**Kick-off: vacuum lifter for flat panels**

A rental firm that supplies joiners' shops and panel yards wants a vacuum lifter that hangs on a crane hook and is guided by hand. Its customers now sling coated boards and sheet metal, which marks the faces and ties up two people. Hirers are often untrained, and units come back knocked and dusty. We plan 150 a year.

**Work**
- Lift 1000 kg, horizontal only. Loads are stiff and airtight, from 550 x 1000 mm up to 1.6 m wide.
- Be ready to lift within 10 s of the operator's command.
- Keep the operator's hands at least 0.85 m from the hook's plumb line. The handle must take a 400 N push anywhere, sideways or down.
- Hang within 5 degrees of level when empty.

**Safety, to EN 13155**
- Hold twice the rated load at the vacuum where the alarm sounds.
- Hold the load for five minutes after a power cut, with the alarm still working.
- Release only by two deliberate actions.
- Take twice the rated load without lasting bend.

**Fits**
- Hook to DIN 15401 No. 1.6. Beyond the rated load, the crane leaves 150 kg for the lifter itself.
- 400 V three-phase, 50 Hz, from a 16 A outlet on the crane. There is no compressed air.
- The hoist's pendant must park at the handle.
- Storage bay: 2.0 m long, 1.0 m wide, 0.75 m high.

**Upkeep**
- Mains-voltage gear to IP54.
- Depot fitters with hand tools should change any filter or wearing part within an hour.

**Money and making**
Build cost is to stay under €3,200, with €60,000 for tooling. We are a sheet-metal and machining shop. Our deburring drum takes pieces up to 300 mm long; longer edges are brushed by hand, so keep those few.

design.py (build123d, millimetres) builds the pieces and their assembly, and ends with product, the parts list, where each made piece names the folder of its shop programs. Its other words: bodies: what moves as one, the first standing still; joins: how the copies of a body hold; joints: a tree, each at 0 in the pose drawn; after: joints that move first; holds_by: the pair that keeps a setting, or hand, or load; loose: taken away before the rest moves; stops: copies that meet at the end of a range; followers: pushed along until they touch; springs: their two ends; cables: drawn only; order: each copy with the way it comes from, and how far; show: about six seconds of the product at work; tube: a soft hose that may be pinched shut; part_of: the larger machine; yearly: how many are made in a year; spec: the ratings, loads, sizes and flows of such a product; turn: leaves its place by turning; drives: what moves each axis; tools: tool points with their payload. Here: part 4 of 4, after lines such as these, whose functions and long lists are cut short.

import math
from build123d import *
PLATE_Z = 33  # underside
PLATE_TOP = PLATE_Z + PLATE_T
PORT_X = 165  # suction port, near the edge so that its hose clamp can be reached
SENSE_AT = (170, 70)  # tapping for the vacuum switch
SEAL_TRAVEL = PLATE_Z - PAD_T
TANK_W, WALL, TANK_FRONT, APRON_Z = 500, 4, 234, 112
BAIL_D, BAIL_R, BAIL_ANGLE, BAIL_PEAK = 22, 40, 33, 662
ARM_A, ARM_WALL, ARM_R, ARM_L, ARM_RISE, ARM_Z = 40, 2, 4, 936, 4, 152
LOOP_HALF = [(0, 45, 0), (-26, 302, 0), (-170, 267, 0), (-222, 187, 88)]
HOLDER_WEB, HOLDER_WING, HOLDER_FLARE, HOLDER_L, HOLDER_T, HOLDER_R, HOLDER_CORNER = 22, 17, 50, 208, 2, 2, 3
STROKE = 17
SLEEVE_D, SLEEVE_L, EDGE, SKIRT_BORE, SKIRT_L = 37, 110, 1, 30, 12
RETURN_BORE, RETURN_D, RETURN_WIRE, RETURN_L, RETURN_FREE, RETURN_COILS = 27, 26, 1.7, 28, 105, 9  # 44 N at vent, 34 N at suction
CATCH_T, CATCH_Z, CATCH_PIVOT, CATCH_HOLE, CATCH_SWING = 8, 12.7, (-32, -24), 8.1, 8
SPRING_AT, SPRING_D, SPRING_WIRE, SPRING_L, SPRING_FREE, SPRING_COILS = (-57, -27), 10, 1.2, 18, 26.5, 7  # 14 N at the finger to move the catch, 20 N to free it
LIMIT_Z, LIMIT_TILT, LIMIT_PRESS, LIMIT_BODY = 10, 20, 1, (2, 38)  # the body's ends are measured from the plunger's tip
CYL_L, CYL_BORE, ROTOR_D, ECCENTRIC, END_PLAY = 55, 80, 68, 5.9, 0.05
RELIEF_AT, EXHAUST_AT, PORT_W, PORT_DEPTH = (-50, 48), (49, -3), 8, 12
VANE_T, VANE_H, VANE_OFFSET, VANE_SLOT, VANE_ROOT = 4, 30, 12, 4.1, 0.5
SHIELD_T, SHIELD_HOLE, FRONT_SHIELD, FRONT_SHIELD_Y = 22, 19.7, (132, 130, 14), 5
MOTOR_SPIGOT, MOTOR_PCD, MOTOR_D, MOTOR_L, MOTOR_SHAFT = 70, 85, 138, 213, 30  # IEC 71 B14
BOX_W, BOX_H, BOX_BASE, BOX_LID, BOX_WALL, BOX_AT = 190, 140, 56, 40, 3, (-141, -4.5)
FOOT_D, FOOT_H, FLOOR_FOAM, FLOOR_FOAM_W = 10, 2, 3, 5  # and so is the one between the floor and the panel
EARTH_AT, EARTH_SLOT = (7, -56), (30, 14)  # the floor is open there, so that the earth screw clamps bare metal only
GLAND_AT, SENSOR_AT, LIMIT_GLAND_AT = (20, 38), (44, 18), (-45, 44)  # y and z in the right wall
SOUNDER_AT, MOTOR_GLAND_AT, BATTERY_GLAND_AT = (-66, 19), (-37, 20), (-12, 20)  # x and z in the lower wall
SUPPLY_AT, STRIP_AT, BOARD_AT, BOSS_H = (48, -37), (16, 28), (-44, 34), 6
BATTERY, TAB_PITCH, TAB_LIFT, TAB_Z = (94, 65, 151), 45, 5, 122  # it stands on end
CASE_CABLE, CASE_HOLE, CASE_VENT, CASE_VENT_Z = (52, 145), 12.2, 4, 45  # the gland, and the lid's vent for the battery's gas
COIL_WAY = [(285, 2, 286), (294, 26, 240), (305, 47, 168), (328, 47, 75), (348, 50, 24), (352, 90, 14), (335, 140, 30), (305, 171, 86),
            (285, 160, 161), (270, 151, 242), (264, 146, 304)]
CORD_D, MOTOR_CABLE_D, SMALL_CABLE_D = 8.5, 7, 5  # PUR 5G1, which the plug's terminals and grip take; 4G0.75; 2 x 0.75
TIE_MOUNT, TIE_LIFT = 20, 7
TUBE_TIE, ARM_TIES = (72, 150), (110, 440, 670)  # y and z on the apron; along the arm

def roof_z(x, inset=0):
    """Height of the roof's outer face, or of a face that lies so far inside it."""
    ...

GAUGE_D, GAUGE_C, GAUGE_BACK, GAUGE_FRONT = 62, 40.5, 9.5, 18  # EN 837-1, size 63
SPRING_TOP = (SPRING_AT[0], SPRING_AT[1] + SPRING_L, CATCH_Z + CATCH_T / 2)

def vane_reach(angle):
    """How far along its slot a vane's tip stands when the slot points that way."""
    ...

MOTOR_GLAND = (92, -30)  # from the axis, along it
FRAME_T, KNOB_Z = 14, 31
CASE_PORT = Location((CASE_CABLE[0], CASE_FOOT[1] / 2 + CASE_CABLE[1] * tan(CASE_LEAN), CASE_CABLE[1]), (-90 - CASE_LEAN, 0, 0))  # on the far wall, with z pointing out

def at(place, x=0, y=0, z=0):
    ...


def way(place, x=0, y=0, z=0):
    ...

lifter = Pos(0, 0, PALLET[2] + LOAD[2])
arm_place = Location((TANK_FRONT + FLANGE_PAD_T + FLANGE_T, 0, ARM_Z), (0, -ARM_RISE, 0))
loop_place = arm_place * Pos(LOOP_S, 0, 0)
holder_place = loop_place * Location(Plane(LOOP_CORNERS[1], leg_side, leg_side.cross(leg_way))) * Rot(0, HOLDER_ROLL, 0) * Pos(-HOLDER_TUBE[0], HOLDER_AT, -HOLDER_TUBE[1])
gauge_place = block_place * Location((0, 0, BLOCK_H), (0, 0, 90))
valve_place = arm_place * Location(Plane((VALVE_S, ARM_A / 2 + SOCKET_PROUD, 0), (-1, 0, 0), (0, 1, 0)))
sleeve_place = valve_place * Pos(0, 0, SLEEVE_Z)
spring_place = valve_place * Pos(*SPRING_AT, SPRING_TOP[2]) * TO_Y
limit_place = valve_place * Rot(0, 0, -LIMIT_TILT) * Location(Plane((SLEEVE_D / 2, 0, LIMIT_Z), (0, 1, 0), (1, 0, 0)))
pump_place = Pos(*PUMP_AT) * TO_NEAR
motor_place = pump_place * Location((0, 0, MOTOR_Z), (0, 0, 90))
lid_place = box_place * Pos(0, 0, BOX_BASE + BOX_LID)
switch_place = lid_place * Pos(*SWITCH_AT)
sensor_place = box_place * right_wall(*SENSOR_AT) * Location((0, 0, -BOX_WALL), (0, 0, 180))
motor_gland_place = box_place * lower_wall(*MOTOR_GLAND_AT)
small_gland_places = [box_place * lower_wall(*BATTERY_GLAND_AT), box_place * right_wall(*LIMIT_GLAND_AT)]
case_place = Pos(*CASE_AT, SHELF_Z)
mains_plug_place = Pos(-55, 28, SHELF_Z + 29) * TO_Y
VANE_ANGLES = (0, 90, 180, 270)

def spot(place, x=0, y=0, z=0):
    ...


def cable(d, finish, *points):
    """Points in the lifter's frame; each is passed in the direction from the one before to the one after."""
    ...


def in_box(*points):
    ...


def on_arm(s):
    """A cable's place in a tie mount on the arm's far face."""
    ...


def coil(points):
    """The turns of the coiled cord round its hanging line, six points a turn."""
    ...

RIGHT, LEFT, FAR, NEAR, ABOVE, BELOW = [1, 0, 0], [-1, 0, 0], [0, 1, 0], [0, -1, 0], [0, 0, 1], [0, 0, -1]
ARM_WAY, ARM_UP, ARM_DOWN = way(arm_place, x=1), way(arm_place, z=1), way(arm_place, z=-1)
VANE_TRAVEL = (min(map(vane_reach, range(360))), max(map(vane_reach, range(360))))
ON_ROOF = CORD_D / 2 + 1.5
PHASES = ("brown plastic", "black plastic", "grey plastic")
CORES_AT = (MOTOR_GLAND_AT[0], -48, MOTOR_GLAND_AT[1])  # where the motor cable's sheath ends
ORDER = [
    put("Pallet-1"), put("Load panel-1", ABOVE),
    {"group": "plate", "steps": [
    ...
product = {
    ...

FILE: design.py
    "joints": [
        {"name": "hoist", "type": "turn-slide", "on": "floor", "moves": "load", "at": at(lifter, z=BAIL_PEAK), "axis": ABOVE, "range": {"slide": [0, 1500], "turn": [-180, 180]}, "loose": True},
        {"name": "seal", "type": "slide", "on": "load", "moves": "lifter", "at": at(lifter), "axis": BELOW, "range": [0, SEAL_TRAVEL], "loose": True},
        {"name": "pump", "type": "hinge", "on": "lifter", "moves": "rotor", "at": spot(pump_place), "axis": NEAR},
        *[{"name": f"vane {k}", "type": "slide", "on": "rotor", "moves": f"vane {k}", "at": spot(pump_place * Rot(0, 0, angle), ROTOR_D / 4, VANE_OFFSET, -CYL_L / 2),
           "axis": way(pump_place * Rot(0, 0, angle), x=1), "range": [end - vane_reach(angle) for end in VANE_TRAVEL]} for k, angle in enumerate(VANE_ANGLES, 1)],
        {"name": "valve", "type": "slide", "on": "lifter", "moves": "sleeve", "at": spot(sleeve_place, z=SLEEVE_L / 2), "axis": FAR, "range": [0, STROKE],
         "after": {"catch": CATCH_SWING}, "holds_by": ["Valve catch-1", "Valve sleeve-1"]},
        {"name": "catch", "type": "hinge", "on": "lifter", "moves": "catch", "at": spot(valve_place, *CATCH_PIVOT, SPRING_TOP[2]), "axis": NEAR, "range": [0, CATCH_SWING]},
        {"name": "valve switch", "type": "slide", "on": "lifter", "moves": "plunger", "at": spot(limit_place, z=6), "axis": way(limit_place, z=-1), "range": [0, LIMIT_PRESS]},
        {"name": "main switch", "type": "hinge", "on": "lifter", "moves": "knob", "at": spot(switch_place, z=KNOB_Z), "axis": LEFT, "range": [0, 90],
         "holds_by": ["Switch knob-1", "Motor switch-1"]},
        {"name": "gauge", "type": "hinge", "on": "lifter", "moves": "hand", "at": spot(gauge_place, 0, 4 - GAUGE_FRONT, GAUGE_C), "axis": ARM_WAY, "range": [0, 270], "holds_by": "load"},
    ],
    "stops": [
        {"joint": "seal", "at": SEAL_TRAVEL, "between": ["Support pad-1", "Load panel-1"]},
        {"joint": "valve", "at": 0, "between": ["Valve sleeve-1", "Valve stem-1"]},
        {"joint": "valve", "at": STROKE, "between": ["Valve sleeve-1", "Circlip-1"]},
        *[{"joint": "catch", "at": angle, "between": ["Valve catch-1", "Catch bracket-1"]} for angle in (0, CATCH_SWING)],
    ],
    # The vanes have no springs: the turning rotor throws them against the bore
    "followers": [*[{"joint": f"vane {k}", "between": [f"Vane-{k}", "Pump cylinder-1"], "toward": 1} for k in range(1, 5)],
                  {"joint": "valve switch", "between": ["Switch plunger-1", "Valve sleeve-1"], "toward": 1}],
    "springs": [{"copy": "Catch spring-1", "from": ["catch", spot(spring_place)], "to": ["lifter", spot(spring_place, z=SPRING_L)]},
                {"copy": "Return spring-1", "from": ["lifter", spot(sleeve_place)], "to": ["sleeve", spot(sleeve_place, z=RETURN_L)]}],
    "drives": [{"joint": "pump", "by": ["Motor-1", "Motor shaft-1"], "rated": 2.58, "peak": 5.2, "speed": 8220, "brake": False}],
    "tools": [{"on": "Suction plate-1", "at": at(lifter), "payload_kg": 1000}],
    # Rails: 400 V three-phase, 1.2 A, from a fused outlet on the crane through plug and coiled cord to the terminal strip.
    #   Pump motor, 1.1 A: strip, motor protection switch (main switch, overload and short circuit), grey four-core cable.
    #   14 V, 0.3 A: power supply between the switched L1 and N, to J1 of the alarm board, which charges the battery on J3 with 0.25 A and floats it at 13.7 V.
    #   Battery, 12 V: a 2 A fuse on its plus tab, grey two-core cable.
    #   Sounder, 30 mA, on J4. It calls unless a shut contact silences it, so a torn tube or a broken wire sets it off:
    #     the valve switch on J5 (black two-core cable), shut at vent only;
    #     or the vacuum switch on J2, shut until the plate's vacuum falls to -0.7 bar (0.30 m2: 21 kN), while the mains are on and the battery is sound.
    #   Earth: strip to the earth screw (panel and frame), the motor and the power supply.
    #   The emergency stop is on the hoist's pendant and stops the crane. The pump is fed ahead of it, and stopping the pump never vents the plate.
    "cables": [
        cable(CORD_D, "black rubber", *in_box((STRIP_AT[0] + 8.3, STRIP_AT[1], 13), (42, 23, 24), (66, GLAND_AT[0], GLAND_AT[1] - 1), (84, *GLAND_AT), (122, *GLAND_AT)), *coil(COIL_WAY),
              (254, 152, 335), (245, 146, 372), *[(x, y, roof_z(x, -ON_ROOF)) for x, y in ((222, 143), (190, 146), (143, 144), (80, 129), (38, 106), (20, 78), (6, 52))],
              (-10, 32, 531), (-24, 12, 518), (-32, -12, 475), (-38, -32, 420), (-46, -18, 382), at(mains_plug_place, z=-14), at(mains_plug_place)),
        cable(MOTOR_CABLE_D, "grey plastic", *in_box(CORES_AT), *[at(motor_gland_place, z=z) for z in (-10, 10, 28)], (264, -172, 161), (253, -161, 154), (243, -150, 162), (239, -145, 180),
              (239, -150, 204), (239, -168, 226), (239, -200, 236), (239, -232, 240), (237, -252, 229), (229, -256, 207),
              (223, -257, 182), (214, -257, 160), (194, -257, 150), (170, -257, 150), (50, -257, 150), (30, -257, 150), (-40, -254, 143), (-105, -252, 143), (-130, -252, 143),
              (-175, -248, 141), (-205, -222, 141), (-210, -170, 141), (-206, -100, 160), (-199, -50, 222), at(motor_place, 0, MOTOR_GLAND[0], MOTOR_GLAND[1] + 16), at(motor_place, 0, *MOTOR_GLAND)),
        cable(SMALL_CABLE_D, "grey plastic", *in_box((-40, 10, 15), (-38, -2, 13), (-24, -18, 10), (-14, -38, 14)), *[at(small_gland_places[0], z=z) for z in (-12, 8, 25)],
              (264, -146, 168), (253, -133, 163), (242, -120, 171), (239, -114, 192), (239, -107, 222), (239, -80, 246), (239, -30, 252), (239, 225, 252), (234, 251, 246), (212, 257, 238),
              (188, 257, 236), (168, 257, 236), (52, 257, 236), (32, 257, 236), (0, 256, 236), (-50, 252, 246), (-110, 240, 304), (-140, 222, 400), (-144, 208, 468),
              *[at(case_place * CASE_PORT, z=z) for z in (42, 24, -10)], at(case_place, CASE_CABLE[0], TAB_PITCH / 2 + 7.5, CASE_CABLE[1] + 1)),
        cable(SMALL_CABLE_D, "black plastic", *in_box((-8, 28, 16), (-3, 22, 24), (4, 14, 32), (20, 6, 38), (42, -10, 42), (60, -36, 44)), *[at(small_gland_places[1], z=z) for z in (-14, 8, 26)],
              (288, -2, 228), (279, 13, 214), (275, 23, 190), (286, 27, 167), (312, 27, 157), *[on_arm(s + k) for s in ARM_TIES for k in (-10, 10)],
              at(arm_place, ARM_TIES[-1] + 35, ARM_A / 2 + 9, -8), *[at(limit_place, z=LIMIT_BODY[1] + z) for z in (22, 8, 0)]),
        cable(1.6, "black plastic", at(case_place * CASE_PORT, z=-8), *[at(case_place, *p) for p in ((CASE_CABLE[0] + 2, 42, 146), (62, 32, 146), (63, 10, 146), (57, -14, 146), (52, -22.5, 141), (52, -22.5, 133))]),
        # The wires to the switch lie in loops in the lid, so that it can be laid aside.
        *[cable(2, colour, *in_box((STRIP_AT[0] - 8.3, STRIP_AT[1] + 8 * k, 13), (3, STRIP_AT[1] + 8 * k, 20), (8, 28 + 6 * k, 46), (50, 28 + 4 * k, 62), (72 + 3 * k, 42 + 3 * k, 70),
                                   (50, 54 + 3 * k, 76), (0, 54 + 3 * k, 68), (-20 - 13 * k, 46, 54), (-20 - 13 * k, 35, 50)))
          for k, colour in enumerate(PHASES)],
        *[cable(2, colour, *in_box(CORES_AT, (-30, -38 + 2 * k, 23), (-4, -26 + 2 * k, 26), (8, -20 + 3 * k, 44), (50, -20 + 3 * k, 62), (72 + 3 * k, -38, 70), (50, -55 - 3 * k, 76), (0, -55 - 3 * k, 68),
                                   (-20 - 13 * k, -55, 54), (-20 - 13 * k, -45, 50)))
          for k, colour in enumerate(PHASES)],
        cable(2, PHASES[0], *in_box((-20, -45, 44), (-18, -54, 46), (0, -51, 62), (46, -50, 70), (64, -38, 64), (46, -25, 56), (24, -22, 42), (24, -22, 26))),
        cable(2, "blue plastic", *in_box((STRIP_AT[0] - 8.3, STRIP_AT[1] - 8, 13), (1, STRIP_AT[1] - 12, 15), (8, 0, 25), (16, -25, 34), (24, -29, 26))),
        *[cable(2, "#9ab52a plastic", *in_box((STRIP_AT[0] - 8.3, STRIP_AT[1] - 16, 13), (2, 5, 13), *rest)) for rest in (
            [(7, -18, 10), (EARTH_AT[0], -31, 6), (EARTH_AT[0], EARTH_AT[1] + 17, 2.2 - FOOT_H)], [(2, -18, 17), (-12, -32, 21), (-30, -41, 20), CORES_AT], [(8, -18, 24), (15, -35, 32), (24, -37, 26)])],
        *[cable(1.6, colour, *in_box((24, y, 26), (12, y + 2, 31), (x + 14, -20, 25), (x, -2, 18), (x, 10, 15))) for colour, x, y in (("red plastic", -28, -45), ("black plastic", -23, -52))],
        cable(4, "white plastic", *in_box((52, *SENSOR_AT), (42, 50, 19), (30, 61, 19), (10, 62, 18), (-2, 55, 17), (-4, 46, 16), (-8, 42.5, 15))),  # two cores in a sheath
        *[cable(1.6, colour, *in_box((x, 10, 15), (x, 0, 15), (x - 2, -14, 20), (SOUNDER_AT[0] + dx, -28, 20), (SOUNDER_AT[0] + dx, -39, 20)))
          for colour, x, dx in (("red plastic", -61, -3), ("black plastic", -56, 3))],
        cable(4, "#d8d2a8 plastic", *[at(sensor_place, z=z) for z in (9, 22, 36)], (265, 15, 318), (262, 44, 288), (258, 64, 225), (250, 70, 190),
              *[(TANK_FRONT + TIE_LIFT, TUBE_TIE[0], TUBE_TIE[1] + z) for z in (12, -12)], (239, 71, 114), (226, 70, 102), (200, 70, 99),
              (176, 70, 86), *[(*SENSE_AT, PLATE_TOP + z) for z in (26, 16, 4)]),  # sensing tube
    ],
    "order": ORDER,
    "show": [
        {"move": {"main switch": 90}, "seconds": 0.3},
        {"move": {"catch": CATCH_SWING, "pump": 180}, "seconds": 0.2},
        {"move": {"valve": STROKE, "pump": 360}, "seconds": 0.3},
        {"move": {"catch": 0, "pump": 720, "gauge": 215, "seal": SEAL_TRAVEL}, "seconds": 0.7, "steady": True},
        {"move": {"hoist.slide": 800, "pump": 1440}, "seconds": 1.2},
        {"move": {"hoist.turn": -90, "pump": 2160}, "seconds": 1},
        {"move": {"hoist.turn": 0, "pump": 2880}, "seconds": 0.8},
        {"move": {"hoist.slide": 0, "pump": 3600}, "seconds": 1},
        {"move": {"catch": CATCH_SWING}, "seconds": 0.2},
        {"move": {"valve": 0}, "seconds": 0.3},
        {"move": {"catch": 0, "gauge": 0, "seal": 0}, "seconds": 0.4},
    ],
    "spec": {
        "grams": 130000 + 11200,
        "volts": 400, "watts": 385, "ip": 54,
        "mates": [["Socket-2", "G1/2"], ["Gauge block-1", "G1/4"], ["Motor bell-1", f"PCD {MOTOR_PCD}"]],
        "loads": [{"on": "Bail-1", "newtons": 11000, "way": ABOVE, "at": at(lifter, z=BAIL_PEAK - 40)},
                  *[{"on": "Loop-1", "newtons": 400, "way": toward, "at": spot(loop_place, *LOOP_HALF[0])} for toward in (FAR, BELOW)],
                  {"on": "Pendant holder-1", "newtons": 150, "way": way(holder_place, z=-1), "at": spot(holder_place, 0, HOLDER_L / 2 - 10, HOLDER_T)},
                  {"on": "Box lid-1", "newtons": 200, "way": BELOW, "at": spot(lid_place, 0, BOX_H / 2 - 2, -10)},
                  {"joint": "valve", "newtons": 200}, {"in": "Tank shell-1", "bar": -0.85}],
        "flows": [{"of": "air", "bar": -0.8, "in": at(lifter, PORT_X, 0, PLATE_Z + 6), "out": spot(pump_place, *EXHAUST_AT, SHIELD_T - 5),
                   "open": {"valve": STROKE}, "shut": {"valve": 0}, "bore": 5}],
    },
}
